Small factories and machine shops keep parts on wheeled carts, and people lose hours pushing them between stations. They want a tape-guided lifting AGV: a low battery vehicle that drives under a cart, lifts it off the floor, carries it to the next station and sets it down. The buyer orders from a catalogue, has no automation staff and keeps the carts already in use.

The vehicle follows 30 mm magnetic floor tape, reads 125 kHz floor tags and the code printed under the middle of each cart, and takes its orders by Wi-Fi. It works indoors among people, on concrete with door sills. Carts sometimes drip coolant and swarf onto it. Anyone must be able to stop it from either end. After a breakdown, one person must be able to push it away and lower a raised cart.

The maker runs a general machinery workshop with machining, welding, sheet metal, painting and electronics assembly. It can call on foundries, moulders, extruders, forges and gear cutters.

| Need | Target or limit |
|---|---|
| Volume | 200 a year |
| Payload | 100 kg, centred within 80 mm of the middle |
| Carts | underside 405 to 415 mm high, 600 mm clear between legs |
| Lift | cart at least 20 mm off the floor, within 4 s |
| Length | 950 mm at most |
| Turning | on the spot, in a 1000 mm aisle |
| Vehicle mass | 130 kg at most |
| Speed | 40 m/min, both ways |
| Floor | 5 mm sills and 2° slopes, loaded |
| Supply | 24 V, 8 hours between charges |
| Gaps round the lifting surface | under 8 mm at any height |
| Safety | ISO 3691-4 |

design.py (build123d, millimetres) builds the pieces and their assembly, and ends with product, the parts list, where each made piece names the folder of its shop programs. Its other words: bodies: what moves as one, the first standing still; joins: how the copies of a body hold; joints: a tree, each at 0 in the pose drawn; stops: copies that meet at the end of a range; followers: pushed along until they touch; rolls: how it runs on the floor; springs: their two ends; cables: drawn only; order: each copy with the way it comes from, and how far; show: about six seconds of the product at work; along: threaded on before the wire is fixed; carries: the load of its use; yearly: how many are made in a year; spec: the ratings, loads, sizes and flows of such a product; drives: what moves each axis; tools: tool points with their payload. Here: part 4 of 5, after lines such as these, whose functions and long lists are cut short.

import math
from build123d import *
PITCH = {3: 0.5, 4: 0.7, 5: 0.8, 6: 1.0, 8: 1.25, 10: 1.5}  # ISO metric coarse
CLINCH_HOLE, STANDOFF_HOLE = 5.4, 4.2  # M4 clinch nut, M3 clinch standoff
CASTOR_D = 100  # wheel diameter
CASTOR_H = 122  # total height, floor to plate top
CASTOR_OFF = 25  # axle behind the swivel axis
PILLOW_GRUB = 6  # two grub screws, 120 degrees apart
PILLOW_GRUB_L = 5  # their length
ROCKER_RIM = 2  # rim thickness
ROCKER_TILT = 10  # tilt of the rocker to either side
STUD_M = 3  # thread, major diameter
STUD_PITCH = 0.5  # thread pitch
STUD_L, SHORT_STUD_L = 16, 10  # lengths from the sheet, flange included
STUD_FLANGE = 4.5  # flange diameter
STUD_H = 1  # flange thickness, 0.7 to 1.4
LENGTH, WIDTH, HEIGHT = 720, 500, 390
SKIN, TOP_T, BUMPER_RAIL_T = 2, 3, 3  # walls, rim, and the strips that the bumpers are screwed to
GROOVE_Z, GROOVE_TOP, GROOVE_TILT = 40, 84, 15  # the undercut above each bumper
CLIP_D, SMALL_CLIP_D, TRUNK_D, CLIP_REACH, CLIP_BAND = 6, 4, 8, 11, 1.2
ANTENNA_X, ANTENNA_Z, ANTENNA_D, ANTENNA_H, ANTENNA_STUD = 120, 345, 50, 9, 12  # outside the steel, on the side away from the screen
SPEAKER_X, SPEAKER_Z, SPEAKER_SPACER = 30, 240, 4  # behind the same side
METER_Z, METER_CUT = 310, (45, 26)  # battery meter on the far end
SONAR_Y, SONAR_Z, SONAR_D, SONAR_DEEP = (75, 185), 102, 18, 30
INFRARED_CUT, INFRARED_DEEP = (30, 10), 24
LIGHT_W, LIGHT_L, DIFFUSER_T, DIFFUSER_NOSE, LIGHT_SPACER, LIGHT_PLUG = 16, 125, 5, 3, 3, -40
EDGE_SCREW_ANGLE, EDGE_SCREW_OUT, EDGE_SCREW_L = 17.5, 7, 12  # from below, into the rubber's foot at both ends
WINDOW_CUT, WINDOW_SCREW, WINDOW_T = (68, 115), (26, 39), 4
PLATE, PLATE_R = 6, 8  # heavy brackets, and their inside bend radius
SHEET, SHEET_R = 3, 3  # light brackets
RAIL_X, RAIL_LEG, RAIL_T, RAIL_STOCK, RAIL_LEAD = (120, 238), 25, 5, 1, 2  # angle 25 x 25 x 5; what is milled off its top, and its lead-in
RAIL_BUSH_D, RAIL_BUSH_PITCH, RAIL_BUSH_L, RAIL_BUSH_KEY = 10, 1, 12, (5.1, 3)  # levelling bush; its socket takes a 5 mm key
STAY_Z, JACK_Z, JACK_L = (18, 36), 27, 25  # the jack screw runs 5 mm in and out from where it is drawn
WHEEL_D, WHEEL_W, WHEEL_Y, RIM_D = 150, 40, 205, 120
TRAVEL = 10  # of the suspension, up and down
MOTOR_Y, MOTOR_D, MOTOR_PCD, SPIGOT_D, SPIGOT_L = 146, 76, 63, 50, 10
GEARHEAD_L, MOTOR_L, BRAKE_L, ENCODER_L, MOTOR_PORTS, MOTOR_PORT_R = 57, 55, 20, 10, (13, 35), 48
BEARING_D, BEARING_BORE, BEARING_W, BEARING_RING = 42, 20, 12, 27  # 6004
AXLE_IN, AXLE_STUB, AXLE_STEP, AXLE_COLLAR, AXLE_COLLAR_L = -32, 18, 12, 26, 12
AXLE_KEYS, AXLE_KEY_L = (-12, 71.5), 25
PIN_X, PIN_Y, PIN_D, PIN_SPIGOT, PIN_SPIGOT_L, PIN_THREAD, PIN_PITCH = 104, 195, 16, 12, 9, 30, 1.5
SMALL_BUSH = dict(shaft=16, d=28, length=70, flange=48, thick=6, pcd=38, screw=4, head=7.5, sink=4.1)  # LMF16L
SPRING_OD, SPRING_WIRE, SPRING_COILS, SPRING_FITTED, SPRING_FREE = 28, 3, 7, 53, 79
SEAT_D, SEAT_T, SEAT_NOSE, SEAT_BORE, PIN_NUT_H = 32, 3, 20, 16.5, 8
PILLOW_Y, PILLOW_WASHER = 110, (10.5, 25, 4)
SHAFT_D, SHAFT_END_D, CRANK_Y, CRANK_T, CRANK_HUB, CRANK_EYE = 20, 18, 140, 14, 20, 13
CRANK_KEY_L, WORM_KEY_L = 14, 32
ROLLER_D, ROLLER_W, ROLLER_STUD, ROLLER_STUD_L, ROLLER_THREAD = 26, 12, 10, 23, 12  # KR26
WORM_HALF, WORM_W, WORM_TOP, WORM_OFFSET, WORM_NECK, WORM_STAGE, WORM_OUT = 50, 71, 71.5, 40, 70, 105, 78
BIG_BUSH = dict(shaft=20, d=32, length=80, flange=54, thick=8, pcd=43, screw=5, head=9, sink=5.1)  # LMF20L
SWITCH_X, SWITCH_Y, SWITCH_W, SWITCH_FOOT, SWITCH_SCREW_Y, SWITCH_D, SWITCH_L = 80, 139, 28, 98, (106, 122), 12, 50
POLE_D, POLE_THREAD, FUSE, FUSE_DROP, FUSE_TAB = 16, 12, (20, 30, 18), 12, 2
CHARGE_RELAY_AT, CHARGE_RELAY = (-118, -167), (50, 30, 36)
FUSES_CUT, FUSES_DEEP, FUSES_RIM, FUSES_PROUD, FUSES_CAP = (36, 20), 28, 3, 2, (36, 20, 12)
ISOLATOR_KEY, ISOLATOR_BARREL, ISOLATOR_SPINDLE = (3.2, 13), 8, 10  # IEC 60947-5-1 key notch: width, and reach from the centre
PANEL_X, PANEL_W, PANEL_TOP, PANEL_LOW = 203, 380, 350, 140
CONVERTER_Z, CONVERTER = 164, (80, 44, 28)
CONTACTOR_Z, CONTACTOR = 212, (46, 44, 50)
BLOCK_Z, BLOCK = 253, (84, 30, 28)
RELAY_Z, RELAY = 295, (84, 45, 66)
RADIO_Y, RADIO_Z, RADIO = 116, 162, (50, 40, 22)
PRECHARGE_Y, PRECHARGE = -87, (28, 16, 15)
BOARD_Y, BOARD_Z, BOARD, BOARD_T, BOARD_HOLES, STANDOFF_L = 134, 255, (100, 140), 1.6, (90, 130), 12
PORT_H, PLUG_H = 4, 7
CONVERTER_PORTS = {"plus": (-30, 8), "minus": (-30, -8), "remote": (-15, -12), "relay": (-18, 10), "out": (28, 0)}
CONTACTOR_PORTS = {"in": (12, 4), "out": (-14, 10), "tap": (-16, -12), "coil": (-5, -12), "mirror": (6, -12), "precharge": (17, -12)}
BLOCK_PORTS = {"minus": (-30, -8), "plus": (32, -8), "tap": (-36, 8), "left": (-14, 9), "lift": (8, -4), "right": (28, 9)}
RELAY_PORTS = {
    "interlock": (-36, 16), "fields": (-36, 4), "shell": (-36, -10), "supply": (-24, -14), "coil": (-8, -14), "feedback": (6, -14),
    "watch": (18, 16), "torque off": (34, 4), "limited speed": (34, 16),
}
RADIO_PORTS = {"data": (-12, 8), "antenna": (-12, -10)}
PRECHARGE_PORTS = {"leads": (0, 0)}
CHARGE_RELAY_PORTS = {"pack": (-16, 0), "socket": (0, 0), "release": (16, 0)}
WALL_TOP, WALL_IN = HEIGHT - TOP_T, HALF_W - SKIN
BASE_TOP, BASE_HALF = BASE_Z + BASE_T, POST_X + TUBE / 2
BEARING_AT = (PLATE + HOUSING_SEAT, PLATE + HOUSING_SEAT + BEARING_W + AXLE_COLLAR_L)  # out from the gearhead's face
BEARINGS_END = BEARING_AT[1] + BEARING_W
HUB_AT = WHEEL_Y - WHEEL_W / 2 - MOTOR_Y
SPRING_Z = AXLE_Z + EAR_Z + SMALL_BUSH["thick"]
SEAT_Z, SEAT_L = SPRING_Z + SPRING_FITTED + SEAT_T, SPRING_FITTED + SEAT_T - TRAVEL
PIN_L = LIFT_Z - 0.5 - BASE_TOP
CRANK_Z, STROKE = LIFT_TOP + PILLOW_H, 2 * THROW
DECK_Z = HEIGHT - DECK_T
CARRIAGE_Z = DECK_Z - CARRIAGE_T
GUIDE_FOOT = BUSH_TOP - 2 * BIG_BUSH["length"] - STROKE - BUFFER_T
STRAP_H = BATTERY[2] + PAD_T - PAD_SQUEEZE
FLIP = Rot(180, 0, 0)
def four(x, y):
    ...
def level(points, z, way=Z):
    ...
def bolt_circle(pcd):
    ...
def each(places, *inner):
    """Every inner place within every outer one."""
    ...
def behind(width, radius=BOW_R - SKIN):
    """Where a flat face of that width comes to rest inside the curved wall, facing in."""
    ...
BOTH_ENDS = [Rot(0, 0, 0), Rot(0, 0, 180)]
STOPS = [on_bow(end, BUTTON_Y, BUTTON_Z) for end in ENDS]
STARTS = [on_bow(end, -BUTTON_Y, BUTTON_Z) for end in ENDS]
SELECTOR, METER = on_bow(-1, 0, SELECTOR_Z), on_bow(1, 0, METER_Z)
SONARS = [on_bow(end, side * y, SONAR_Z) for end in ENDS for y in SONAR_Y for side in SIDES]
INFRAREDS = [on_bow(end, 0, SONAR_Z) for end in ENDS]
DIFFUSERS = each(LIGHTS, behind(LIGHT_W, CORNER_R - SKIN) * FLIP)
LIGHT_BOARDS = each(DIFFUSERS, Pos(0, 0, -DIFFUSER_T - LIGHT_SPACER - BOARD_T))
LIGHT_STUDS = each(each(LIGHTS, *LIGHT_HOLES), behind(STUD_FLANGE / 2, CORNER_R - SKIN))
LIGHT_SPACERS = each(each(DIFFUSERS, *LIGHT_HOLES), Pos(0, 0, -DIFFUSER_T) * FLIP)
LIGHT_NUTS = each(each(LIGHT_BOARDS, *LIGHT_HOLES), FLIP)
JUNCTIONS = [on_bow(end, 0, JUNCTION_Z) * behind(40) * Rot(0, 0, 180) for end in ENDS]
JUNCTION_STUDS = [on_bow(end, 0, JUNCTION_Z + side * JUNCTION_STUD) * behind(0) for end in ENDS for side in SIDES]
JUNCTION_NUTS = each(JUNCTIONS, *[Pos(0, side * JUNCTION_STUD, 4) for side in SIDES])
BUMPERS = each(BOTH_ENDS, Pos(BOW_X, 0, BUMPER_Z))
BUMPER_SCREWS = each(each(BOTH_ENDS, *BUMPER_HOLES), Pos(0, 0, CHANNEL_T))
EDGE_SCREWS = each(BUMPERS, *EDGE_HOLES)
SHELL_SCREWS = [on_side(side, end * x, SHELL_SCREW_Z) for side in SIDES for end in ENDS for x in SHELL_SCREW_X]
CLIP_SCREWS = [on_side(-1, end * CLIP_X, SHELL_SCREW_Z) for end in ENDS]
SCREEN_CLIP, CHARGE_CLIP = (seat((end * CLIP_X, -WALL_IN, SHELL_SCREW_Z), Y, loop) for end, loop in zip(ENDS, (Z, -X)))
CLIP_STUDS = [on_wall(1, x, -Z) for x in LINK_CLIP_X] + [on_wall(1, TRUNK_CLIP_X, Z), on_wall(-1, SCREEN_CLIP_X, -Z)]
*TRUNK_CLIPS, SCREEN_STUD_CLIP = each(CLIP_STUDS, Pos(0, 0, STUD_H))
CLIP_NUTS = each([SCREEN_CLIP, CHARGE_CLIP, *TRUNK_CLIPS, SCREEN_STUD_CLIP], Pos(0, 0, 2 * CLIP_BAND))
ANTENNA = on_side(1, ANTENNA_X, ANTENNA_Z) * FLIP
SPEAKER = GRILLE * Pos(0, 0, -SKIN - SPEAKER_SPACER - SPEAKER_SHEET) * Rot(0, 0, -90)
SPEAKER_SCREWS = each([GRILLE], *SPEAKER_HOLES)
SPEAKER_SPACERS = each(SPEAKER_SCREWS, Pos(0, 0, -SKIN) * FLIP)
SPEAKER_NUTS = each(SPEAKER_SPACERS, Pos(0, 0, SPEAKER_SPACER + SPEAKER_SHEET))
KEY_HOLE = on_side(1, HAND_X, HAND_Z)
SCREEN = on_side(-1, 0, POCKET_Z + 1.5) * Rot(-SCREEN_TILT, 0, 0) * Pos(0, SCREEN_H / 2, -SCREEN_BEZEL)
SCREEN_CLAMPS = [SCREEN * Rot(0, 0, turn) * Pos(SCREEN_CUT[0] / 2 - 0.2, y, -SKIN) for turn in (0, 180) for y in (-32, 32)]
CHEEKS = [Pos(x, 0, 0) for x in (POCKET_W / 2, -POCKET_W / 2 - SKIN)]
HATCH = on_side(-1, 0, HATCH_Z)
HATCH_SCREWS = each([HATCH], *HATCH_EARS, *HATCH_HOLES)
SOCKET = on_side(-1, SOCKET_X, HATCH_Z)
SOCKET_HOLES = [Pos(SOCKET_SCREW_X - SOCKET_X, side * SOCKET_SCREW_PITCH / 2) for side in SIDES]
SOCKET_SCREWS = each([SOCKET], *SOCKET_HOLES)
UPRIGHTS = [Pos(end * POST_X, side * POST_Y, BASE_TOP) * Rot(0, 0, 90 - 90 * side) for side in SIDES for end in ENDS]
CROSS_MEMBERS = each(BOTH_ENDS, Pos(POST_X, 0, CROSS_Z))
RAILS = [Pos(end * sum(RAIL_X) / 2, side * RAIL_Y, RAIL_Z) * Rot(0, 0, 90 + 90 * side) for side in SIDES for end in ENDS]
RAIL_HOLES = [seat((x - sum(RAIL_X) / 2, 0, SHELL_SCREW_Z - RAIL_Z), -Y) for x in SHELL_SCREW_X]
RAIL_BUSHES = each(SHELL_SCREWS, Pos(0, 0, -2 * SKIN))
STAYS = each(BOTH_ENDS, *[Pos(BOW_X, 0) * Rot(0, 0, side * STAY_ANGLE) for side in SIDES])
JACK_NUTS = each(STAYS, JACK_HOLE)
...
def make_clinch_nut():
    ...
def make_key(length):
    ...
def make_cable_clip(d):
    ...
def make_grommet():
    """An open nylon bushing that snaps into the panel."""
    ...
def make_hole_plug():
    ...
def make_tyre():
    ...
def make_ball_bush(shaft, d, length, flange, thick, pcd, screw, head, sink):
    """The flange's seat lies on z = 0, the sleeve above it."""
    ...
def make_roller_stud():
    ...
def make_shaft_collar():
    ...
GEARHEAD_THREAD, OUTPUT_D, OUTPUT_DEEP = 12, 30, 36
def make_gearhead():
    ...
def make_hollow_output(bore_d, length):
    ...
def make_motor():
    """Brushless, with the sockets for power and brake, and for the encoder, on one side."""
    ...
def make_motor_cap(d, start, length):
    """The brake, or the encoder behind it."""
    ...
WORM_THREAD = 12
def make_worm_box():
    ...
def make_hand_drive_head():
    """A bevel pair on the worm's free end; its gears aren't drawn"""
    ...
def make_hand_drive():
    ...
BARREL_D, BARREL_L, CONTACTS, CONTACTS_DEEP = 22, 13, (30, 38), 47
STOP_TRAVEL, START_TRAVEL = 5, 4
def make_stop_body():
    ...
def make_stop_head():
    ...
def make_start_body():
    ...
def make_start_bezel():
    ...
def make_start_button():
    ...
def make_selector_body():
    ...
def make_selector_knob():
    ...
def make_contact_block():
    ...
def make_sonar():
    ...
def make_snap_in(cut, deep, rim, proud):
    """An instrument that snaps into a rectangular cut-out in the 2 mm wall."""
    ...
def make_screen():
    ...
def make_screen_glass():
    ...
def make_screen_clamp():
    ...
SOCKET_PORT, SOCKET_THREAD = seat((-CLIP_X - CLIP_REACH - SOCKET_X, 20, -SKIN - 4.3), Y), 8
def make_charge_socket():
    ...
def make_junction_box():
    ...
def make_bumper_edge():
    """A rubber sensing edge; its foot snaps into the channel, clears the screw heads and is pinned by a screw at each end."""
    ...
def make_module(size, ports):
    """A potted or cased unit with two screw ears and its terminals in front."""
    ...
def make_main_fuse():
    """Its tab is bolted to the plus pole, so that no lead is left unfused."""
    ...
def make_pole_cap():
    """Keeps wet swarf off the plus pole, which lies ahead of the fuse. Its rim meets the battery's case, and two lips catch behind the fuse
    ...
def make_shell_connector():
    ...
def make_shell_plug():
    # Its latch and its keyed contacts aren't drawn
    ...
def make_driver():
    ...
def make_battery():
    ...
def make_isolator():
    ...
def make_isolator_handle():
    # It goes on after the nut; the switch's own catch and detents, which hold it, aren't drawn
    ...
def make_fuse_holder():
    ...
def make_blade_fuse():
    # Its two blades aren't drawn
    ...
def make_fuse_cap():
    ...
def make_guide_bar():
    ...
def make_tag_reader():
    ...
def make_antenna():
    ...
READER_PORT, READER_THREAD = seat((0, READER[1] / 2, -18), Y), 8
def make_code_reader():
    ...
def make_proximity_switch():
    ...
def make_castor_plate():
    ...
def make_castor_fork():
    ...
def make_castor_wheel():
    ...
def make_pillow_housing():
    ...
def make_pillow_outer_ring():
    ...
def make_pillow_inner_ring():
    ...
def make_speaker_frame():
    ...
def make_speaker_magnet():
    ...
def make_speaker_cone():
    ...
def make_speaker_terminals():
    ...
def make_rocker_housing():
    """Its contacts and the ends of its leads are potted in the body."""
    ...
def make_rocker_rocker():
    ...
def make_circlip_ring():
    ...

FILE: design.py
def make_weld_stud(length):
    up = (Align.CENTER, Align.CENTER, Align.MIN)
    with BuildPart() as stud:
        Cylinder(STUD_FLANGE / 2, STUD_H, align=up)
        chamfer(stud.edges().group_by(Axis.Z)[-1], 0.25 * STUD_H)
        Cylinder(STUD_M / 2 - 0.33 * STUD_PITCH, 2, align=up)  # plain neck, where the rolled thread runs out
        with Locations((0, 0, 2)):
            Cylinder(STUD_M / 2, length - 2, align=up)  # the thread, at its major diameter
        chamfer(stud.edges().group_by(Axis.Z)[-1], 0.6 * STUD_PITCH)
    return stud.part


# ================================================================ assembly
if __name__ == "__main__":
    upright, cross_member, rail, shelf, tray = make_upright(), make_cross_member(), make_shell_rail(), make_castor_shelf(), make_sensor_tray()
    castor_plate, castor_fork, castor_wheel, guide_bar = make_castor_plate(), make_castor_fork(), make_castor_wheel(), make_guide_bar()
    bracket, housing, axle, spacer, hub, end_washer = make_wheel_bracket(), make_bearing_housing(), make_axle(), make_wheel_spacer(), make_wheel_hub(), make_end_washer()
    gearhead, gearhead_output, motor = make_gearhead(), make_hollow_output(AXLE_STUB, SPIGOT_L + OUTPUT_DEEP), make_motor()
    brake, encoder = make_motor_cap(66, MOTOR_L, BRAKE_L), make_motor_cap(50, MOTOR_L + BRAKE_L, ENCODER_L)
    inner_ring, outer_ring = make_ring(BEARING_BORE, BEARING_RING, BEARING_W), make_ring(BEARING_RING + 0.1, BEARING_D, BEARING_W)
    circlip, tyre, tyre_band, axle_key, crank_key = make_circlip_ring(), make_tyre(), make_ring(RIM_D, RIM_D + 6, WHEEL_W), make_key(AXLE_KEY_L), make_key(CRANK_KEY_L)
    pin, spring, spring_seat, small_bush, big_bush = make_guide_pin(), make_spring(), make_spring_seat(), make_ball_bush(**SMALL_BUSH), make_ball_bush(**BIG_BUSH)
    pillow, pillow_outer, pillow_inner, pillow_grub = make_pillow_housing(), make_pillow_outer_ring(), make_pillow_inner_ring(), make_set_screw(PILLOW_GRUB_L)
    crank, yoke, roller_stud, roller = make_crank(), make_yoke(), make_roller_stud(), make_ring(15.1, ROLLER_D, ROLLER_W)

    guide_shaft, buffer_ring, collar, switch, driver = make_guide_shaft(), make_buffer_ring(), make_shaft_collar(), make_proximity_switch(), make_driver()
    bumper_rail, band, ledge, cheek, channel, bumper = make_bumper_rail(), make_groove_band(), make_groove_ledge(), make_pocket_cheek(), make_bumper_channel(), make_bumper_edge()
    diffuser, light_board, junction, sonar, infrared = make_diffuser(), make_light_board(), make_junction_box(), make_sonar(), make_snap_in(INFRARED_CUT, INFRARED_DEEP, 0.8, 0.6)
    stop_body, stop_head, start_body, start_bezel, start_button = make_stop_body(), make_stop_head(), make_start_body(), make_start_bezel(), make_start_button()
    contacts, ring_nut, screen_clamp, clip, grommet = make_contact_block(), make_ring(BARREL_D, 29, 6), make_screen_clamp(), make_cable_clip(CLIP_D), make_grommet()
    small_clip, trunk_clip, stud, short_stud = make_cable_clip(SMALL_CLIP_D), make_cable_clip(TRUNK_D), make_weld_stud(STUD_L), make_weld_stud(SHORT_STUD_L)
    stay, shell_seat, skirt_corner, motor_plate = make_bumper_stay(), make_shell_seat(), make_skirt_corner(), make_motor_plate()
    jack_screw, jack_nut, rail_bush, blade_fuse = make_hex_screw(JACK_L), make_nut(6, 10, 5.2), make_rail_bush(), make_blade_fuse()
    speaker_spacer = make_ring(3.2, 6, SPEAKER_SPACER)
    clinch_nut, standoff, set_screw = make_clinch_nut(), make_ring(3, STANDOFF_HOLE, STANDOFF_L), make_set_screw(8)
    m3_nut, m10_nut, m12_nut, m16_nut, m18_nut = make_lock_nut(), make_nut(10, 16, 8.4), make_nut(12, 17, 4), make_nut(16, 24, PIN_NUT_H), make_nut(SONAR_D, 24, 4)
    m10_washer, light_spacer, panel_spacer = make_ring(*PILLOW_WASHER), make_ring(3.2, 6, LIGHT_SPACER), make_ring(6.4, 12, PANEL_X - SHEET - BASE_HALF)
    cap = {size: make_cap_screw(*size) for size in [(3, 6), (4, 8), (4, 25), (5, 10), (5, 25), (6, 12), (6, 16), (6, 20), (6, 30), (8, 12), (8, 16), (8, 20), (10, 30)]}
    button = {size: make_button_screw(*size) for size in [(3, 6), (3, 8), (3, 10), (3, 12), (4, 6), (4, EDGE_SCREW_L), (5, 16)]}
    flush = {size: make_flush_screw(*size) for size in [(3, 20), (6, 12), (6, 16), (6, 20), (10, 25)]}

    assembly = Compound(children=[
        Location() * make_base_plate(),  # Base plate-1
        *[place * upright for place in UPRIGHTS],  # Upright
        *[place * cross_member for place in CROSS_MEMBERS],  # Cross member
        *[place * rail for place in RAILS],  # Shell rail
        *[place * shelf for place in BOTH_ENDS],  # Castor shelf
        *[place * stay for place in STAYS],  # Bumper stay
        *[place * jack_screw for place in JACK_SCREWS],  # Jack screw
        *[place * jack_nut for place in JACK_NUTS],  # Jack nut
        *[place * rail_bush for place in RAIL_BUSHES],  # Rail bush
        *[place * Rot(0, 0, 90) * castor_plate for place in CASTORS],  # Castor plate
        *[place * castor_fork for place in CASTORS],  # Castor fork
        *[place * castor_wheel for place in CASTORS],  # Castor wheel
        *[place * cap[8, 12] for place in CASTOR_SCREWS],  # Castor screw
        *[place * tray for place in BOTH_ENDS],  # Sensor tray
        *[place * clinch_nut for place in TRAY_NUTS],  # Tray nut
        *[place * cap[5, 10] for place in TRAY_SCREWS],  # Tray screw
        *[place * guide_bar for place in GUIDE_BARS],  # Guide bar
        TAG_READER * make_tag_reader(),  # Tag reader-1
        *[place * cap[4, 25] for place in SENSOR_SCREWS],  # Sensor screw

        *[place * bracket for place in WHEEL_BRACKETS],  # Wheel bracket
        *[place * motor_plate for place in AXLES],  # Motor plate
        *[place * cap[6, 12] for place in MOTOR_PLATE_SCREWS],  # Motor plate screw
        *[place * gearhead for place in AXLES],  # Wheel gearhead
        *[place * gearhead_output for place in along_axles(-OUTPUT_DEEP)],  # Gearhead output
        *[place * motor for place in WHEEL_MOTORS],  # Wheel motor
        *[place * brake for place in WHEEL_MOTORS],  # Wheel brake
        *[place * encoder for place in WHEEL_MOTORS],  # Wheel encoder
        *[place * housing for place in along_axles(PLATE)],  # Bearing housing
        *[place * cap[5, 25] for place in MOTOR_SCREWS],  # Motor screw
        *[place * axle for place in AXLES],  # Axle
        *[place * axle_key for place in each(AXLES, *AXLE_KEY_SEATS)],  # Axle key
        *[place * inner_ring for place in along_axles(*BEARING_AT)],  # Bearing inner ring
        *[place * outer_ring for place in along_axles(*BEARING_AT)],  # Bearing outer ring
        *[place * circlip for place in along_axles(BEARINGS_END + 0.05)],  # Circlip
        *[place * spacer for place in along_axles(BEARINGS_END)],  # Wheel spacer
        *[place * hub for place in along_axles(HUB_AT)],  # Wheel hub
        *[place * tyre_band for place in along_axles(HUB_AT)],  # Tyre band
        *[place * tyre for place in along_axles(HUB_AT)],  # Tyre
        *[place * end_washer for place in END_WASHERS],  # End washer
        *[place * cap[8, 20] for place in END_SCREWS],  # End screw
        *[place * small_bush for place in SMALL_BUSHES],  # Suspension bush
        *[place * cap[4, 8] for place in SMALL_BUSH_SCREWS],  # Suspension bush screw
        *[place * pin for place in PINS],  # Guide pin
        *[place * flush[6, 16] for place in PIN_SCREWS],  # Pin screw
        *[place * spring for place in up_pins(SPRING_Z)],  # Spring
        *[place * FLIP * spring_seat for place in up_pins(SEAT_Z)],  # Spring seat
        *[place * m16_nut for place in up_pins(SEAT_Z) + up_pins(SEAT_Z + PIN_NUT_H)],  # Spring nut

        Location() * make_lift_plate(),  # Lift plate-1
        *[place * cap[6, 20] for place in LIFT_SCREWS],  # Lift plate screw
        *[place * big_bush for place in BIG_BUSHES],  # Lift bush
        *[place * cap[5, 25] for place in BIG_BUSH_SCREWS],  # Lift bush screw
        *[place * guide_shaft for place in up_guides(GUIDE_FOOT)],  # Guide shaft
        *[place * buffer_ring for place in BUFFERS],  # Buffer ring
        *[place * collar for place in COLLARS],  # Shaft collar
        *[place * pillow for place in PILLOWS],  # Pillow block
        *[place * pillow_outer for place in PILLOWS],  # Pillow outer ring
        *[place * pillow_inner for place in PILLOW_RINGS],  # Pillow inner ring
        *[place * pillow_grub for place in PILLOW_GRUBS],  # Pillow grub screw
        *[place * m10_washer for place in PILLOW_WASHERS],  # Pillow washer
        *[place * cap[10, 30] for place in PILLOW_SCREWS],  # Pillow screw
        CRANK_SHAFT * make_crank_shaft(),  # Crank shaft-1
        CRANK_SHAFT * WORM_KEY_SEAT * make_key(WORM_KEY_L),  # Worm key-1
        *[CRANK_SHAFT * place * crank_key for place in CRANK_KEY_SEATS],  # Crank key
        *[place * crank for place in CRANKS],  # Crank
        *[place * set_screw for place in SET_SCREWS],  # Crank set screw
        *[place * roller_stud for place in ROLLERS],  # Roller stud
        *[place * Pos(0, 0, 0.7) * roller for place in ROLLERS],  # Roller
        *[place * m10_nut for place in ROLLER_NUTS],  # Roller nut
        *[place * yoke for place in YOKES],  # Yoke
        WORM * make_worm_box(),  # Worm box-1
        CRANK_SHAFT * Pos(0, 0, -WORM_OUT / 2) * make_hollow_output(SHAFT_D, WORM_OUT),  # Worm output-1
        LIFT_MOTOR * motor,  # Lift motor-1
        LIFT_MOTOR * brake,  # Lift brake-1
        LIFT_MOTOR * encoder,  # Lift encoder-1
        HAND_DRIVE * make_hand_drive_head(),  # Hand drive head-1
        HAND_DRIVE * make_hand_drive(),  # Hand drive-1
        Location() * make_key_guide(),  # Key guide-1
        *[place * cap[5, 10] for place in KEY_GUIDE_SCREWS],  # Key guide screw
        Location() * make_torque_bracket(),  # Torque bracket-1
        *[place * cap[6, 16] for place in WORM_SCREWS],  # Worm screw
        *[place * cap[8, 16] for place in TORQUE_SCREWS],  # Torque screw
        Location() * make_switch_bracket(),  # Switch bracket-1
        *[place * cap[5, 10] for place in SWITCH_SCREWS],  # Switch bracket screw
        *[place * switch for place in SWITCHES],  # Lift switch
        *[place * m12_nut for place in SWITCH_NUTS],  # Lift switch nut
        Location() * make_carriage(),  # Carriage-1
        *[place * flush[10, 25] for place in up_guides(DECK_Z)],  # Guide screw
        *[place * flush[6, 20] for place in YOKE_SCREWS],  # Yoke screw
        Location() * make_skirt(),  # Skirt-1
        *[place * skirt_corner for place in SKIRT_CORNERS],  # Skirt corner
        *[place * cap[4, 8] for place in SKIRT_SCREW_SEATS],  # Skirt screw
        Pos(0, 0, DECK_Z) * make_window_frame(),  # Window frame-1
        Pos(0, 0, CARRIAGE_Z) * make_window_pane(),  # Window pane-1
        Pos(0, 0, CARRIAGE_Z) * make_code_reader(),  # Code reader-1
        *[place * flush[3, 20] for place in WINDOW_SCREWS],  # Window screw
        Location() * make_deck(),  # Deck-1
        *[place * flush[6, 12] for place in DECK_SCREWS],  # Deck screw

        BATTERY_SEAT * make_battery(),  # Battery-1
        BATTERY_SEAT * make_battery_strap(),  # Battery strap-1
        BATTERY_SEAT * Pos(0, 0, STRAP_H) * make_battery_pad(),  # Battery pad-1
        *[place * cap[5, 10] for place in STRAP_SCREWS],  # Strap screw
        FUSE_SEAT * make_main_fuse(),  # Main fuse-1
        FUSE_SEAT * Pos(0, 0, FUSE_TAB) * cap[6, 12],  # Fuse screw-1
        FUSE_SEAT * make_pole_cap(),  # Pole cap-1
        CHARGE_RELAY_SEAT * make_module(CHARGE_RELAY, CHARGE_RELAY_PORTS.values()),  # Charge relay-1
        *[place * cap[4, 8] for place in CHARGE_RELAY_SCREWS],  # Charge relay screw
        CONNECTOR_SEAT * make_shell_connector(),  # Shell connector-1
        *[place * cap[4, 8] for place in CONNECTOR_SCREWS],  # Connector screw
        SHELL_PLUG * make_shell_plug(),  # Shell plug-1
        SERVICE_SEAT * make_service_plate(),  # Service plate-1
        *[place * cap[5, 10] for place in SERVICE_SCREWS],  # Service plate screw
        ISOLATOR * make_isolator(),  # Isolator-1
        ISOLATOR * ring_nut,  # Isolator nut-1
        ISOLATOR * make_isolator_handle(),  # Isolator handle-1
        RELEASE * make_rocker_housing(),  # Brake release-1
        RELEASE * make_rocker_rocker(),  # Brake release rocker-1
        FUSES * make_fuse_holder(),  # Fuse holder-1
        *[FUSES * place * blade_fuse for place in BLADES],  # Blade fuse
        FUSES * Pos(0, 0, FUSES_PROUD) * make_fuse_cap(),  # Fuse cap-1
        Location() * make_switch_gutter(),  # Switch gutter-1
        *[place * button[3, 8] for place in GUTTER_SCREWS],  # Gutter screw
        *[place * m3_nut for place in GUTTER_NUTS],  # Gutter nut
        Location() * make_electrical_panel(),  # Electrical panel-1
        *[place * clinch_nut for place in PANEL_NUTS],  # Panel nut
        *[place * standoff for place in STANDOFFS],  # Board standoff
        *[place * grommet for place in GROMMETS],  # Grommet
        *[place * driver for place in DRIVERS],  # Servo driver
        CONVERTER_SEAT * make_module(CONVERTER, CONVERTER_PORTS.values()),  # Converter-1
        CONTACTOR_SEAT * make_module(CONTACTOR, CONTACTOR_PORTS.values()),  # Contactor-1
        BLOCK_SEAT * make_module(BLOCK, BLOCK_PORTS.values()),  # Distribution block-1
        RELAY_SEAT * make_module(RELAY, RELAY_PORTS.values()),  # Safety relay-1
        RADIO_SEAT * make_module(RADIO, RADIO_PORTS.values()),  # Radio-1
        PRECHARGE_SEAT * make_module(PRECHARGE, PRECHARGE_PORTS.values()),  # Precharge resistor-1
        *[place * cap[4, 8] for place in MODULE_SCREWS],  # Module screw
        BOARD_SEAT * make_control_board(),  # Control board-1
        *[place * cap[3, 6] for place in BOARD_SCREWS],  # Board screw
        *[place * panel_spacer for place in PANEL_SPACERS],  # Panel spacer
        *[place * cap[6, 30] for place in PANEL_STAY_SCREWS],  # Panel stay screw
        *[place * cap[5, 10] for place in PANEL_FOOT_SCREWS],  # Panel foot screw
        Location() * make_drip_tray(),  # Drip tray-1
        *[place * cap[4, 8] for place in DRIP_SCREWS],  # Drip tray screw

        Location() * make_shell_wall(),  # Shell wall-1
        Location() * make_side_wall(),  # Side wall-1
        Pos(0, 0, WALL_TOP) * make_rim(),  # Rim-1
        *[place * bumper_rail for place in BOTH_ENDS],  # Bumper rail
        *[place * band for place in BOTH_ENDS],  # Groove band
        *[place * Pos(0, 0, GROOVE_Z) * ledge for place in BOTH_ENDS],  # Groove ledge
        Location() * make_screen_pocket(),  # Screen pocket-1
        *[place * cheek for place in CHEEKS],  # Pocket cheek
        *[place * stud for place in LIGHT_STUDS],  # Weld stud
        *[place * short_stud for place in JUNCTION_STUDS + CLIP_STUDS],  # Short stud
        *[place * shell_seat for place in RAILS],  # Shell seat
        *[place * button[5, 16] for place in SHELL_SCREWS],  # Shell screw
        SCREEN * make_screen(),  # Touchscreen-1
        SCREEN * make_screen_glass(),  # Screen glass-1
        *[place * screen_clamp for place in SCREEN_CLAMPS],  # Screen clamp
        HATCH * Pos(0, 0, -SKIN) * make_hatch_frame(),  # Hatch frame-1
        HATCH * make_hatch_cover(),  # Hatch cover-1
        *[place * button[4, 6] for place in HATCH_SCREWS],  # Hatch screw
        SOCKET * make_charge_socket(),  # Charge socket-1
        *[place * button[3, 8] for place in SOCKET_SCREWS],  # Socket screw
        *[place * clip for place in FRAME_CLIPS + [CHARGE_CLIP]],  # Cable clip
        *[place * small_clip for place in SMALL_CLIPS + [SCREEN_CLIP, SCREEN_STUD_CLIP]],  # Small clip
        *[place * trunk_clip for place in TRUNK_CLIPS],  # Trunk clip
        *[place * button[3, 6] for place in FRAME_CLIP_SCREWS],  # Frame clip screw
        *[place * button[3, 10] for place in CLIP_SCREWS],  # Clip screw
        *[place * m3_nut for place in CLIP_NUTS],  # Clip nut
        *[place * stop_body for place in STOPS],  # Stop body
        *[place * stop_head for place in STOPS],  # Stop head
        *[place * behind(29) * ring_nut for place in STOPS],  # Stop nut
        *[place * contacts for place in STOPS],  # Stop contacts
        *[place * start_body for place in STARTS],  # Start body
        *[place * start_bezel for place in STARTS],  # Start bezel
        *[place * start_button for place in STARTS],  # Start button
        *[place * behind(29) * ring_nut for place in STARTS],  # Start nut
        *[place * contacts for place in STARTS],  # Start contacts
        SELECTOR * make_selector_body(),  # Selector body-1
        SELECTOR * make_selector_knob(),  # Selector knob-1
        SELECTOR * behind(29) * ring_nut,  # Selector nut-1
        SELECTOR * contacts,  # Selector contacts-1
        METER * make_snap_in(METER_CUT, INFRARED_DEEP, 1.5, 2),  # Battery meter-1
        ANTENNA * make_antenna(),  # Antenna-1
        ANTENNA * Pos(0, 0, SKIN) * m12_nut,  # Antenna nut-1
        SPEAKER * make_speaker_frame(),  # Loudspeaker-1
        SPEAKER * make_speaker_magnet(),  # Loudspeaker magnet-1
        SPEAKER * make_speaker_cone(),  # Loudspeaker cone-1
        SPEAKER * make_speaker_terminals(),  # Loudspeaker terminals-1
        *[place * button[3, 12] for place in SPEAKER_SCREWS],  # Speaker screw
        *[place * speaker_spacer for place in SPEAKER_SPACERS],  # Speaker spacer
        *[place * m3_nut for place in SPEAKER_NUTS],  # Speaker nut
        KEY_HOLE * make_hole_plug(),  # Hole plug-1
        *[place * sonar for place in SONARS],  # Ultrasonic sensor
        *[place * behind(27.7) * m18_nut for place in SONARS],  # Ultrasonic sensor nut
        *[place * infrared for place in INFRAREDS],  # Infrared sensor
        *[place * diffuser for place in DIFFUSERS],  # Diffuser
        *[place * light_spacer for place in LIGHT_SPACERS],  # Light spacer
        *[place * light_board for place in LIGHT_BOARDS],  # Light board
        *[place * junction for place in JUNCTIONS],  # Junction box
        *[place * m3_nut for place in LIGHT_NUTS + JUNCTION_NUTS],  # Stud nut
        *[place * channel for place in BUMPERS],  # Bumper channel
        *[place * button[3, 6] for place in BUMPER_SCREWS],  # Bumper screw
        *[place * bumper for place in BUMPERS],  # Bumper edge
        *[place * button[4, EDGE_SCREW_L] for place in EDGE_SCREWS],  # Edge screw
    ])


# ================================================================ product
YELLOW, BLACK, FRAME = "#f4d20e paint", "#1c1c20 paint", "dark grey paint"
S235, DC01, C45, SHAFTING = "mild steel S235", "steel DC01", "steel C45", "hardened shaft steel"
AL5052, AL6061 = "aluminium 5052-H32", "aluminium 6061-T6"


def made(name, material, finish):
    return {name: {"folder": name.lower().replace(" ", "_"), "material": material, "finish": finish}}


def standard(designation, *names, **more):
    return {name: {"bought": designation, **more} for name in names}


def unit(designation, *parts):
    """A bought unit; each part is its name, material, finish, grams and threads."""
    return {name: {"bought": designation, "material": material, "finish": finish, "grams": grams, **({"threads": threads} if threads else {})}
            for name, material, finish, grams, *threads in parts}


def xyz(vector):
    return [round(value, 3) for value in Vector(vector)]


def at(place, x=0.0, y=0.0, z=0.0):
    return (place * Pos(x, y, z)).position


def way_of(place):
    return at(place, z=1) - at(place)


def thread(male, d, pitch, start, end, place=Location()):
    return {"male": male, "d": d, "pitch": pitch, "from": xyz(at(place, z=start)), "to": xyz(at(place, z=end))}


def tapped(places, size, depth, below=0.0):
    return [thread(False, size, PITCH[size], -below, -below - depth, place) for place in places]


def copy(name, *numbers):
    return [f"{name}-{number}" for number in numbers]


def copies(name, count, first=1):
    return copy(name, *range(first, first + count))


def nth(number, *names):
    return [f"{name}-{number}" for name in names]


BARREL_THREAD, RING_THREAD = thread(True, BARREL_D, 1.5, -1, -BARREL_L), thread(False, BARREL_D, 1.5, 0, 6)
PIECES = {
    **made("Base plate", S235, FRAME), **made("Upright", S235, FRAME), **made("Cross member", S235, FRAME), **made("Shell rail", S235, FRAME),
    **made("Castor shelf", S235, FRAME), **made("Sensor tray", AL5052, "aluminium"),
    **made("Wheel bracket", S235, "zinc steel"), **made("Bearing housing", AL6061, "aluminium"), **made("Axle", C45, "blackened steel"),
    **made("Wheel spacer", C45, "blackened steel"), **made("Wheel hub", AL6061, "aluminium"), **made("End washer", C45, "blackened steel"),
    **made("Guide pin", "bearing steel 100Cr6", "ground steel"), **made("Spring", "spring steel", "blackened steel"), **made("Spring seat", "acetal (POM)", "white plastic"),

    **made("Lift plate", S235, "zinc steel"), **made("Crank shaft", C45, "blackened steel"), **made("Crank", C45, "blackened steel"),
    **made("Yoke", C45, "blackened steel"), **made("Guide shaft", SHAFTING, "ground steel"), **made("Buffer ring", "rubber NBR", "black rubber"),
    **made("Torque bracket", S235, "zinc steel"), **made("Switch bracket", S235, "zinc steel"), **made("Carriage", S235, "zinc steel"),
    **made("Skirt", DC01, BLACK), **made("Deck", AL5052, BLACK), **made("Window frame", AL6061, "aluminium"), **made("Window pane", "acrylic", "clear"),
    **made("Battery strap", AL5052, "aluminium"), **made("Battery pad", "foam", "black foam"), **made("Service plate", DC01, "zinc steel"),
    **made("Electrical panel", AL5052, "aluminium"), **made("Control board", "FR4", "green"), **made("Light board", "FR4", "white"),
    **made("Shell wall", DC01, YELLOW), **made("Side wall", DC01, YELLOW), **made("Rim", DC01, YELLOW), **made("Groove band", DC01, YELLOW),
    **made("Groove ledge", DC01, YELLOW), **made("Screen pocket", DC01, YELLOW), **made("Pocket cheek", DC01, YELLOW),
    **made("Bumper rail", DC01, YELLOW), **made("Hatch cover", DC01, YELLOW), **made("Hatch frame", S235, "zinc steel"), **made("Diffuser", "acrylic", "#7f9bff plastic"),
    **made("Bumper channel", "aluminium 6063-T6", BLACK), **made("Bumper stay", S235, FRAME), **made("Shell seat", DC01, YELLOW),
    **made("Skirt corner", DC01, BLACK), **made("Drip tray", AL5052, "aluminium"), **made("Switch gutter", AL5052, "aluminium"),
    **made("Motor plate", S235, "zinc steel"), **made("Key guide", S235, "zinc steel"),

    **unit("planetary gear motor, brushless 24 V 150 W 3000 rpm, 30:1, hollow output 18, power-off brake 0.6 N m, encoder",
           ("Wheel gearhead", "steel", "dark grey paint", 1150, *tapped(bolt_circle(MOTOR_PCD), 5, GEARHEAD_THREAD)), ("Gearhead output", "steel", "bright steel", 160),
           ("Wheel motor", "aluminium", "black paint", 1150), ("Wheel brake", "steel", "zinc steel", 380), ("Wheel encoder", "pa66", "black plastic", 40)),
    **unit("worm gearbox size 40 with motor, brushless 24 V 150 W 3000 rpm, 6:1 and 50:1, hollow output 20, power-off brake, encoder, 1:1 bevel hand drive on the worm",
           ("Worm box", "aluminium", "#3c62a8 paint", 2700, *tapped(WORM_HOLES, 6, WORM_THREAD)), ("Worm output", "steel", "bright steel", 230),
           ("Lift motor", "aluminium", "black paint", 1150), ("Lift brake", "steel", "zinc steel", 380), ("Lift encoder", "pa66", "black plastic", 40),
           ("Hand drive head", "aluminium", "#3c62a8 paint", 150), ("Hand drive", "steel", "bright steel", 30)),
    **unit("press-on polyurethane tyre 150 x 40, steel band, bore 120, 300 kg", ("Tyre", "polyurethane", "#7a3b22 rubber", 250), ("Tyre band", "steel", "bright steel", 360)),
    **unit("swivel castor for guided vehicles, top plate 100 x 85, 100 x 32 polyurethane on ball bearings, 150 kg",
           ("Castor plate", "zinc steel", "zinc steel", 310), ("Castor fork", "zinc steel", "zinc steel", 340), ("Castor wheel", "polyurethane", "grey", 220)),
    **unit("threaded levelling bush M10 x 1 outside, M5 inside, 12 long, 5 mm hexagon socket, with a locking patch",
           ("Rail bush", "steel", "zinc steel", 5, thread(True, RAIL_BUSH_D, RAIL_BUSH_PITCH, 0, -RAIL_BUSH_L), thread(False, 5, PITCH[5], -RAIL_BUSH_KEY[1], -RAIL_BUSH_L))),
    **unit("cast pillow block of size 204, ball insert 20 x 47 x 31 with two M6 grub screws, 12.8 kN", ("Pillow block", "cast iron", "green paint", 500),
           ("Pillow outer ring", "bearing steel 100Cr6", "bright steel", 88),
           ("Pillow inner ring", "bearing steel 100Cr6", "bright steel", 72, *tapped(PILLOW_GRUB_HOLES, PILLOW_GRUB, PILLOW_GRUB_L)),
           ("Pillow grub screw", "steel", "blackened steel", 0.8, thread(True, PILLOW_GRUB, PITCH[PILLOW_GRUB], 0, -PILLOW_GRUB_L))),
    **unit("stud track roller KR26 with needle bearing, sealed, 5.4 kN",
           ("Roller stud", "bearing steel 100Cr6", "bright steel", 32, thread(True, ROLLER_STUD, 1, ROLLER_THREAD - ROLLER_STUD_L, -ROLLER_STUD_L)), ("Roller", "bearing steel 100Cr6", "bright steel", 28)),
    **unit("linear ball bush 16 x 28 x 70, long, flanged, 1230 N", ("Suspension bush", "bearing steel", "ground steel", 190)),
    **unit("linear ball bush 20 x 32 x 80, long, flanged, 1400 N", ("Lift bush", "bearing steel", "ground steel", 260)),
    **unit("clamp collar 20 x 40 x 15, slit, with its screw", ("Shaft collar", "steel C45", "blackened steel", 105)),
    **unit("bore circlip DIN 472 42 x 1.75, groove 44.5 x 1.85", ("Circlip", "spring steel", "blackened spring steel", 5.4)),
    **unit("parallel key DIN6885 A 6 x 6 x 25, steel C45", ("Axle key", C45, "bright steel", 6.7)),
    **unit("parallel key DIN6885 A 6 x 6 x 14, steel C45", ("Crank key", C45, "bright steel", 3.6)),
    **unit("parallel key DIN6885 A 6 x 6 x 32, steel C45", ("Worm key", C45, "bright steel", 8.7)),
    **standard("BEARING 6004", "Bearing inner ring", "Bearing outer ring"),

    **unit("lithium iron phosphate battery pack 25.6 V 40 Ah with protection board, thermistor and a fused charging port",
           ("Battery", "steel", "#2a5db0 paint", 9000, *tapped(BATTERY_POLES[:1], 6, POLE_THREAD, -PORT_H))),
    **unit("terminal fuse 40 A 32 V in its insulated holder, for an M6 battery pole, with a snap-on cap over the pole",
           ("Main fuse", "pa66", "black plastic", 45), ("Pole cap", "pa66", "red plastic", 4.7)),
    **unit("battery isolator switch 100 A 32 V, 22 mm hole, sealed IP67, with an auxiliary contact that is closed only when it is off", ("Isolator", "pa66", "black plastic", 90, thread(True, BARREL_D, 1.5, 0, ISOLATOR_BARREL)),
           ("Isolator nut", "pa66", "black plastic", 3, RING_THREAD), ("Isolator handle", "pa66", "red plastic", 9)),
    **unit("charge relay 24 V 20 A, closed by the charger's pilot, with a linked NC contact and a tap on a self-resetting 3 A fuse", ("Charge relay", "pa66", "black plastic", 70)),
    **unit("latching connector, 32 poles and one coaxial contact, keyed, with housing and hood", ("Shell connector", "pa66", "grey plastic", 70), ("Shell plug", "pa66", "grey plastic", 60)),
    **unit("rocker switch 21 x 15, maintained, cut-out 19.2 x 13, 2-pole changeover, 6 A, sealed IP67, with potted leads",
           ("Brake release", "pa66", "black plastic", 7), ("Brake release rocker", "pa66", "black plastic", 0.9)),
    **unit("snap-in fuse holder 32 V 60 A, one feed and four ways, sealed IP67 by its pull-off cap, with mini blade fuses 3 x 20 A and 7.5 A",
           ("Fuse holder", "pa66", "black plastic", 35), ("Blade fuse", "pa66", "yellow plastic", 0.6), ("Fuse cap", "pa66", "black plastic", 3)),
    **unit("brushless servo driver 24 V 10 A, 20 A peak, CAN, separate logic supply, two-channel inputs for safe torque off and for safely limited speed, brake output with release terminals",
           ("Servo driver", "aluminium", "black paint", 330)),
    **unit("DC-DC converter 24 V to 24 V 4 A, isolated, with remote on", ("Converter", "aluminium", "aluminium", 170)),
    **unit("DC contactor, three poles of 32 A, with mirror contact and a through terminal, coil 24 V 4 W with suppressor", ("Contactor", "pa66", "black plastic", 260)),
    **unit("precharge resistor 3 x 680 ohm, 25 W, aluminium-housed", ("Precharge resistor", "aluminium", "aluminium", 16)),
    **unit("distribution block, three through terminals 32 A and a minus bar 80 A", ("Distribution block", "pa66", "grey plastic", 110)),
    **unit("configurable safety relay 24 V, two channels, with edge monitor, inputs for warning and stop fields, direction and docking, feedback loop, a stop output "
           "that latches for buttons and edges and resets itself for fields, and a separate self-resetting limited-speed output", ("Safety relay", "pa66", "yellow plastic", 260)),
    **unit("Wi-Fi serial module 5 V 1.5 W", ("Radio", "aluminium", "grey paint", 60)),
    **unit("low-profile disc antenna 2.4 GHz for metal panels, M12 stud", ("Antenna", "ABS", "black plastic", 30, thread(True, ANTENNA_STUD, 1, 1, ANTENNA_STUD)),
           ("Antenna nut", "brass", "nickel", 4, thread(False, ANTENNA_STUD, 1, 0, 4))),
    **unit("magnetic guide sensor, 16 Hall points at 10 mm, 24 V 1 W, CAN", ("Guide bar", "aluminium", "black paint", 220)),
    **unit("RFID floor tag reader 125 kHz, 24 V 1.5 W, RS-485", ("Tag reader", "ABS", "blue plastic", 190)),
    **unit("upward code reader 24 V 3 W, RS-485", ("Code reader", "aluminium", "black paint", 220, *tapped(level(four(*WINDOW_SCREW), 0), 3, READER_THREAD))),
    **unit("inductive proximity switch M12 x 1, 4 mm, 24 V PNP", ("Lift switch", "brass", "nickel", 25, thread(True, SWITCH_D, 1, -0.5, -40)),
           ("Lift switch nut", "brass", "nickel", 4, thread(False, SWITCH_D, 1, 0, 4))),
    **unit("waterproof full-range loudspeaker 66 x 66 x 33, polypropylene cone, 8 ohm, 5 W", ("Loudspeaker", "zinc steel", "zinc steel", 88), ("Loudspeaker magnet", "hard ferrite", "black ferrite", 47),
           ("Loudspeaker cone", "PP", "black plastic", 2.2), ("Loudspeaker terminals", "tinned brass on fibre board", "tin", 0.5)),
    **unit("touchscreen 4.3 inch, 128 x 102, cut-out 119 x 93, 24 V 4 W, RS-485", ("Touchscreen", "ABS", "black plastic", 200),
           ("Screen glass", "glass", "#b9cdf2 plastic", 18), ("Screen clamp", "pa66", "black plastic", 3)),
    **unit("charging socket, three Powerpole 15/45 housings in a panel holder, 30 A, screws 19 apart", ("Charge socket", "PC", "black plastic", 45, *tapped(SOCKET_HOLES, 3, SOCKET_THREAD, SKIN))),
    **unit("emergency stop button 22 mm, 36 mm head, twist release, 2 NC", ("Stop body", "pa6", "yellow plastic", 14, BARREL_THREAD), ("Stop head", "pa6", "red plastic", 11),
           ("Stop nut", "pa6", "grey plastic", 3, RING_THREAD), ("Stop contacts", "pa6", "grey plastic", 28)),
    **unit("push button with chrome bezel on a black base, 22 mm hole, momentary, 2 NO, lit 24 V", ("Start body", "pa66", "black plastic", 9, BARREL_THREAD), ("Start bezel", "zinc", "chrome", 10),
           ("Start button", "pc", "#0c5a48 plastic", 2.5), ("Start nut", "pa66", "grey plastic", 3, RING_THREAD), ("Start contacts", "pa66", "grey plastic", 30)),
    **unit("panel selector switch 22 mm, 2 positions, maintained, 1 NO, round knob", ("Selector body", "pa6", "black plastic", 12, BARREL_THREAD),
           ("Selector knob", "pa6", "black plastic", 9), ("Selector nut", "pa6", "grey plastic", 3, RING_THREAD), ("Selector contacts", "pa6", "grey plastic", 20)),
    **unit("battery meter 24 V, snap-in, cut-out 45 x 26", ("Battery meter", "ABS", "black plastic", 22)),
    **unit("ultrasonic sensor M18 x 1, flush, NC outputs for a warning field and a stop field, 24 V 0.5 W", ("Ultrasonic sensor", "PBT", "#22222c plastic", 18, thread(True, SONAR_D, 1, -1, -20)),
           ("Ultrasonic sensor nut", "PBT", "black plastic", 2, thread(False, SONAR_D, 1, 0, 4))),
    **unit("infrared obstacle sensor to 3 m, NC outputs for a warning field and a stop field, snap-in, 24 V 1 W", ("Infrared sensor", "PC", "#22222c plastic", 12)),
    **unit("sensor junction box, 12 ports and 4 trunk sockets, 24 V, CAN, with wired-through contacts", ("Junction box", "pa66", "grey plastic", 110)),
    **unit("safety edge 28 x 47, two channels, bent to R720", ("Bumper edge", "rubber EPDM", "#16161c rubber", 420)),
    **unit("open snap bushing for a 20 mm hole, bore 17, 3 mm panel", ("Grommet", "pa66", "black plastic", 1.2)),
    **unit("hole plug 16 mm, flat head 20, panel 0.8 to 3.2", ("Hole plug", "pa66", "black plastic", 0.95)),
    **unit("nylon P-clip 6 mm, 10 wide, M3, black", ("Cable clip", "pa6", "black plastic", 0.6)),
    **unit("nylon P-clip 4 mm, 10 wide, M3, black", ("Small clip", "pa6", "black plastic", 0.5)),
    **unit("nylon P-clip 8 mm, 10 wide, M3, black", ("Trunk clip", "pa6", "black plastic", 0.7)),

    **unit("weld stud M3 x 16, ISO 13918 PT, steel 4.8, copper plated", ("Weld stud", S235, "copper plated steel", 0.8, thread(True, STUD_M, STUD_PITCH, 2, STUD_L))),
    **unit("weld stud M3 x 10, ISO 13918 PT, steel 4.8, copper plated", ("Short stud", S235, "copper plated steel", 0.5, thread(True, STUD_M, STUD_PITCH, 2, SHORT_STUD_L))),
    **unit("thick washer DIN 7349 M10, 10.5 x 25 x 4", ("Pillow washer", "steel", "zinc steel", 12.7)),
    **unit("aluminium round spacer M3 x 3, plain, outside 6", ("Light spacer", "aluminium", "plain aluminium", 0.2)),
    **unit("aluminium round spacer M3 x 4, plain, outside 6", ("Speaker spacer", "aluminium", "plain aluminium", 0.2)),
    **unit("aluminium round spacer M6 x 20, plain, outside 12", ("Panel spacer", "aluminium", "plain aluminium", 4.4)),
    **standard("ISO4762 M3x6", "Board screw"),
    **standard("ISO4762 M4x8", "Suspension bush screw", "Skirt screw", "Module screw", "Charge relay screw", "Connector screw", "Drip tray screw"),
    **standard("ISO4762 M4x25", "Sensor screw"),
    **standard("ISO4762 M5x10", "Strap screw", "Tray screw", "Switch bracket screw", "Key guide screw", "Service plate screw", "Panel foot screw"),
    **standard("ISO4762 M5x25", "Motor screw", "Lift bush screw"), **standard("ISO4762 M6x12", "Fuse screw", "Motor plate screw"),
    **standard("ISO4762 M6x16", "Worm screw"), **standard("ISO4762 M6x20", "Lift plate screw"), **standard("ISO4762 M6x30", "Panel stay screw"),
    **standard("ISO4762 M8x12", "Castor screw"), **standard("ISO4762 M8x16", "Torque screw"), **standard("ISO4762 M8x20", "End screw"),
    **standard("ISO4762 M10x30", "Pillow screw"), **standard("ISO4026 M6x8", "Crank set screw"),
    **standard("ISO4017 M6x25", "Jack screw"), **standard("ISO4032 M6", "Jack nut"),
    **standard("ISO7380 M3x6", "Bumper screw", "Frame clip screw", finish="blackened steel"),
    **standard("ISO7380 M3x8", "Socket screw", "Gutter screw", finish="blackened steel"), **standard("ISO7380 M3x10", "Clip screw", finish="blackened steel"),
    **standard("ISO7380 M4x6", "Hatch screw", finish="blackened steel"), **standard("ISO7380 M4x12", "Edge screw", finish="blackened steel"),
    **standard("ISO7380 M3x12", "Speaker screw", finish="blackened steel"), **standard("ISO7380 M5x16", "Shell screw", finish="blackened steel"),
    **standard("ISO10642 M3x20", "Window screw", finish="blackened steel"), **standard("ISO10642 M6x12", "Deck screw", finish="blackened steel"),
    **standard("ISO10642 M6x16", "Pin screw"), **standard("ISO10642 M6x20", "Yoke screw"), **standard("ISO10642 M10x25", "Guide screw"),
    **standard("ISO10511 M3", "Clip nut", "Stud nut", "Speaker nut", "Gutter nut"),
    **standard("ISO4032 M10x1", "Roller nut"), **standard("ISO4035 M16x1.5", "Spring nut"),  # with fine threads they are sold as ISO 8673 and ISO 8675
    **standard("CLINCH M4", "Tray nut", "Panel nut"), **standard("STANDOFF M3x12", "Board standoff"),
}
PIECES["Loudspeaker cone"]["flexible"] = True
PIECES["Guide pin"]["threads"] = [thread(True, PIN_D, PIN_PITCH, PIN_L - PIN_THREAD, PIN_L)]
PIECES["Shell rail"]["threads"] = [thread(False, RAIL_BUSH_D, RAIL_BUSH_PITCH, 0, -RAIL_T, hole) for hole in RAIL_HOLES]

# ---------------------------------------------------------------- what moves
HANDS = {1: "left", 2: "right"}
GEARMOTOR = ("Wheel gearhead", "Wheel motor", "Wheel brake", "Wheel encoder")
LIFT_GEARMOTOR = nth(1, "Worm box", "Worm output", "Lift motor", "Lift brake", "Lift encoder", "Hand drive head", "Hand drive")
BODIES = {
    "frame": ["Base plate-1"],
    "crank": nth(1, "Crank shaft", "Worm key", "Worm output") + copies("Shaft collar", 2, 5) + copies("Pillow grub screw", 4)
    + [c for n in HANDS for c in nth(n, "Crank key", "Crank", "Crank set screw", "Roller stud", "Roller nut", "Pillow inner ring")],
    "deck": nth(1, "Carriage", "Deck", "Skirt", "Window frame", "Window pane", "Code reader") + copies("Yoke", 2) + copies("Yoke screw", 6) + copies("Deck screw", 6)
    + copies("Skirt screw", 8) + copies("Buffer ring", 8) + copies("End washer", 4, 3) + copies("End screw", 4, 3)
    + [c for name in ("Guide shaft", "Guide screw", "Shaft collar", "Window screw", "Skirt corner") for c in copies(name, 4)],
    "isolator handle": ["Isolator handle-1"],
    "selector knob": ["Selector knob-1"],
    "release rocker": ["Brake release rocker-1"],
    "hand drive": ["Hand drive-1"],
}
JOINTS = [
    # The crank could turn on; its driver runs it to and fro between the two dead centres
    {"name": "lift crank", "type": "hinge", "on": "frame", "moves": "crank", "at": [0, 0, CRANK_Z], "axis": [0, 1, 0], "range": [0, 180]},
    {"name": "deck lift", "type": "slide", "on": "frame", "moves": "deck", "at": [0, 0, HEIGHT], "axis": [0, 0, 1], "range": [0, STROKE]},
    {"name": "hand drive", "type": "hinge", "on": "frame", "moves": "hand drive", "at": xyz(at(HAND_DRIVE)), "axis": [0, 1, 0]},
    {"name": "power switch", "type": "hinge", "on": "frame", "moves": "selector knob", "at": xyz(at(SELECTOR)), "axis": xyz(way_of(SELECTOR)), "range": [-90, 0]},
    {"name": "isolator", "type": "hinge", "on": "frame", "moves": "isolator handle", "at": xyz(at(ISOLATOR)), "axis": xyz(way_of(ISOLATOR)), "range": [0, 90]},
    {"name": "brake release", "type": "hinge", "on": "frame", "moves": "release rocker", "at": xyz(at(RELEASE, z=ROCKER_RIM / 2)), "axis": [0, 0, 1], "range": [0, 2 * ROCKER_TILT]},
]
STOP_PAIRS = [{"joint": "deck lift", "at": 0, "between": ["Buffer ring-1", "Lift bush-1"]}, {"joint": "deck lift", "at": STROKE, "between": ["Buffer ring-5", "Lift bush-5"]}]
PAYLOAD = 100
TOP_SPEED = 510  # degrees a second at the wheels: the vehicle's 40 m/min, of the 600 that the gearmotors could give
LIFT_TORQUE = 45  # N m, the worm box's rating, of the 79 that its motor gives through 6:1 and 50:1 at 55 %
DRIVES = [{"joint": "lift crank", "by": ["Worm box-1", "Worm output-1"], "rated": LIFT_TORQUE, "peak": 70, "speed": 60, "brake": True}]
SPRINGS = []
for n, hand in HANDS.items():
    pair, carrier, wheel = 2 * n - 1, f"{hand} suspension", f"{hand} wheel"
    BODIES[carrier] = (nth(n, "Wheel bracket", "Motor plate", *GEARMOTOR, "Bearing housing", "Circlip") + copies("Motor screw", 4, 4 * n - 3) + copies("Motor plate screw", 4, 4 * n - 3)
                       + copies("Bearing outer ring", 2, pair) + copies("Suspension bush", 2, pair) + copies("Suspension bush screw", 8, 8 * n - 7))
    BODIES[wheel] = nth(n, "Axle", "Gearhead output", "Wheel spacer", "Wheel hub", "Tyre band", "Tyre", "End washer", "End screw") + copies("Axle key", 2, pair) + copies("Bearing inner ring", 2, pair)
    BODIES[f"{hand} roller"] = [f"Roller-{n}"]
    centre = xyz(at(AXLES[n - 1], z=WHEEL_Y - MOTOR_Y))
    JOINTS += [
        {"name": carrier, "type": "slide", "on": "frame", "moves": carrier, "at": centre, "axis": [0, 0, 1], "range": [-TRAVEL, TRAVEL]},
        {"name": wheel, "type": "hinge", "on": carrier, "moves": wheel, "at": centre, "axis": [0, 1, 0]},
        {"name": f"{hand} roller", "type": "hinge", "on": "crank", "moves": f"{hand} roller", "at": xyz(at(ROLLERS[n - 1], z=ROLLER_W / 2)), "axis": [0, 1, 0]},
    ]
    STOP_PAIRS += [{"joint": carrier, "at": -TRAVEL, "between": [f"Suspension bush-{pair}", "Base plate-1"]},
                   {"joint": carrier, "at": TRAVEL, "between": [f"Suspension bush-{pair}", f"Spring seat-{pair}"]}]
    DRIVES.append({"joint": wheel, "by": nth(n, "Wheel gearhead", "Gearhead output"), "rated": 12, "peak": 24, "speed": TOP_SPEED, "brake": True})
    SPRINGS += [{"copy": f"Spring-{k}", "from": ["frame", xyz(at(up_pins(SPRING_Z + SPRING_FITTED)[k - 1]))], "to": [carrier, xyz(at(up_pins(SPRING_Z)[k - 1]))]} for k in (pair, pair + 1)]
for n, end in zip((1, 2), ("far", "near")):
    for name, part, place, travel in ((f"{end} stop button", "Stop head", STOPS[n - 1], STOP_TRAVEL), (f"{end} start button", "Start button", STARTS[n - 1], START_TRAVEL)):
        BODIES[name] = [f"{part}-{n}"]
        JOINTS.append({"name": name, "type": "slide", "on": "frame", "moves": name, "at": xyz(at(place)), "axis": xyz(-way_of(place)), "range": [0, travel]})
for n, place in enumerate(CASTORS, 1):
    fork, wheel = f"castor {n} swivel", f"castor {n} wheel"
    BODIES[fork], BODIES[wheel] = [f"Castor fork-{n}"], [f"Castor wheel-{n}"]
    JOINTS += [{"name": fork, "type": "hinge", "on": "frame", "moves": fork, "at": xyz(at(place)), "axis": [0, 0, 1]},
               {"name": wheel, "type": "hinge", "on": fork, "moves": wheel, "at": xyz(at(place, -CASTOR_OFF, 0, CASTOR_D / 2 - CASTOR_H)), "axis": [0, 1, 0]}]


def joined(how, firsts, seconds):
    """Pairs the copies of two lists; a shorter second list is gone through again."""
    return [[first, seconds[k % len(seconds)], how] for k, first in enumerate(firsts)]


WALL = ["Shell wall-1"]
JOINS = [
    # MIG fillets on the frame
    *joined("weld", copies("Upright", 4) + copies("Castor shelf", 2), ["Base plate-1"]), *joined("weld", copies("Upright", 4), copies("Castor shelf", 2)),
    *joined("weld", copies("Upright", 4), copies("Cross member", 2)), *joined("weld", copies("Shell rail", 4), copies("Upright", 4)),
    *joined("weld", copies("Bumper stay", 4), copy("Castor shelf", 1, 1, 2, 2)),
    # TIG seams on the shell and the skirt, ground flush; the seats are spot-welded and the studs discharge-welded
    *joined("weld", nth(1, "Side wall", "Rim", "Screen pocket") + copies("Groove band", 2) + copies("Bumper rail", 2) + copies("Pocket cheek", 2) + copies("Weld stud", 8) + copies("Short stud", 4), WALL),
    ["Rim-1", "Side wall-1", "weld"], *joined("weld", copies("Groove band", 2) + copies("Bumper rail", 2), copies("Groove ledge", 2)),
    *joined("weld", copies("Pocket cheek", 2), ["Screen pocket-1"]), *joined("weld", copies("Skirt corner", 4), ["Skirt-1"]),
    *joined("weld", copies("Shell seat", 2) + copies("Short stud", 4, 5), ["Side wall-1"]), *joined("weld", copies("Shell seat", 2, 3) + ["Short stud-9"], WALL),
    *joined("press", copies("Tray nut", 6), copy("Sensor tray", 1, 1, 2, 2, 1, 1)), *joined("press", copies("Panel nut", 20) + copies("Board standoff", 6), ["Electrical panel-1"]),
    *joined("press", copies("Bearing inner ring", 4), copy("Axle", 1, 1, 2, 2)), *joined("press", copies("Tyre band", 2), copies("Wheel hub", 2)),
    *joined("clamp", copies("Shaft collar", 4), copies("Guide shaft", 4)), *joined("clamp", copies("Shaft collar", 2, 5), ["Crank shaft-1"]),
    *joined("snap", copies("Infrared sensor", 2) + ["Battery meter-1"], WALL), *joined("snap", nth(1, "Brake release", "Fuse holder"), ["Service plate-1"]),
    ["Hole plug-1", "Side wall-1", "snap"], ["Pole cap-1", "Main fuse-1", "snap"],
    *joined("snap", copies("Bumper edge", 2), copies("Bumper channel", 2)), *joined("snap", copies("Grommet", 4), ["Electrical panel-1"]),
    *joined("snap", copies("Circlip", 2), copies("Bearing housing", 2)), ["Battery pad-1", "Battery strap-1", "glue"],
]


# ---------------------------------------------------------------- order of assembly
def put(names, way=None, travel=40):
    return {"put": [names] if isinstance(names, str) else names, **({"from": xyz(way), "travel": travel} if way else {})}


def fit(names, places, travel=30, first=1, sign=1):
    """Puts each copy in along its own axis; copies that come the same way share a step."""
    steps = {}
    for number, place in enumerate(places, first):
        steps.setdefault(tuple(xyz(way_of(place) * sign)), []).extend(nth(number, *([names] if isinstance(names, str) else names)))
    return [put(group, Vector(way), travel) for way, group in steps.items()]
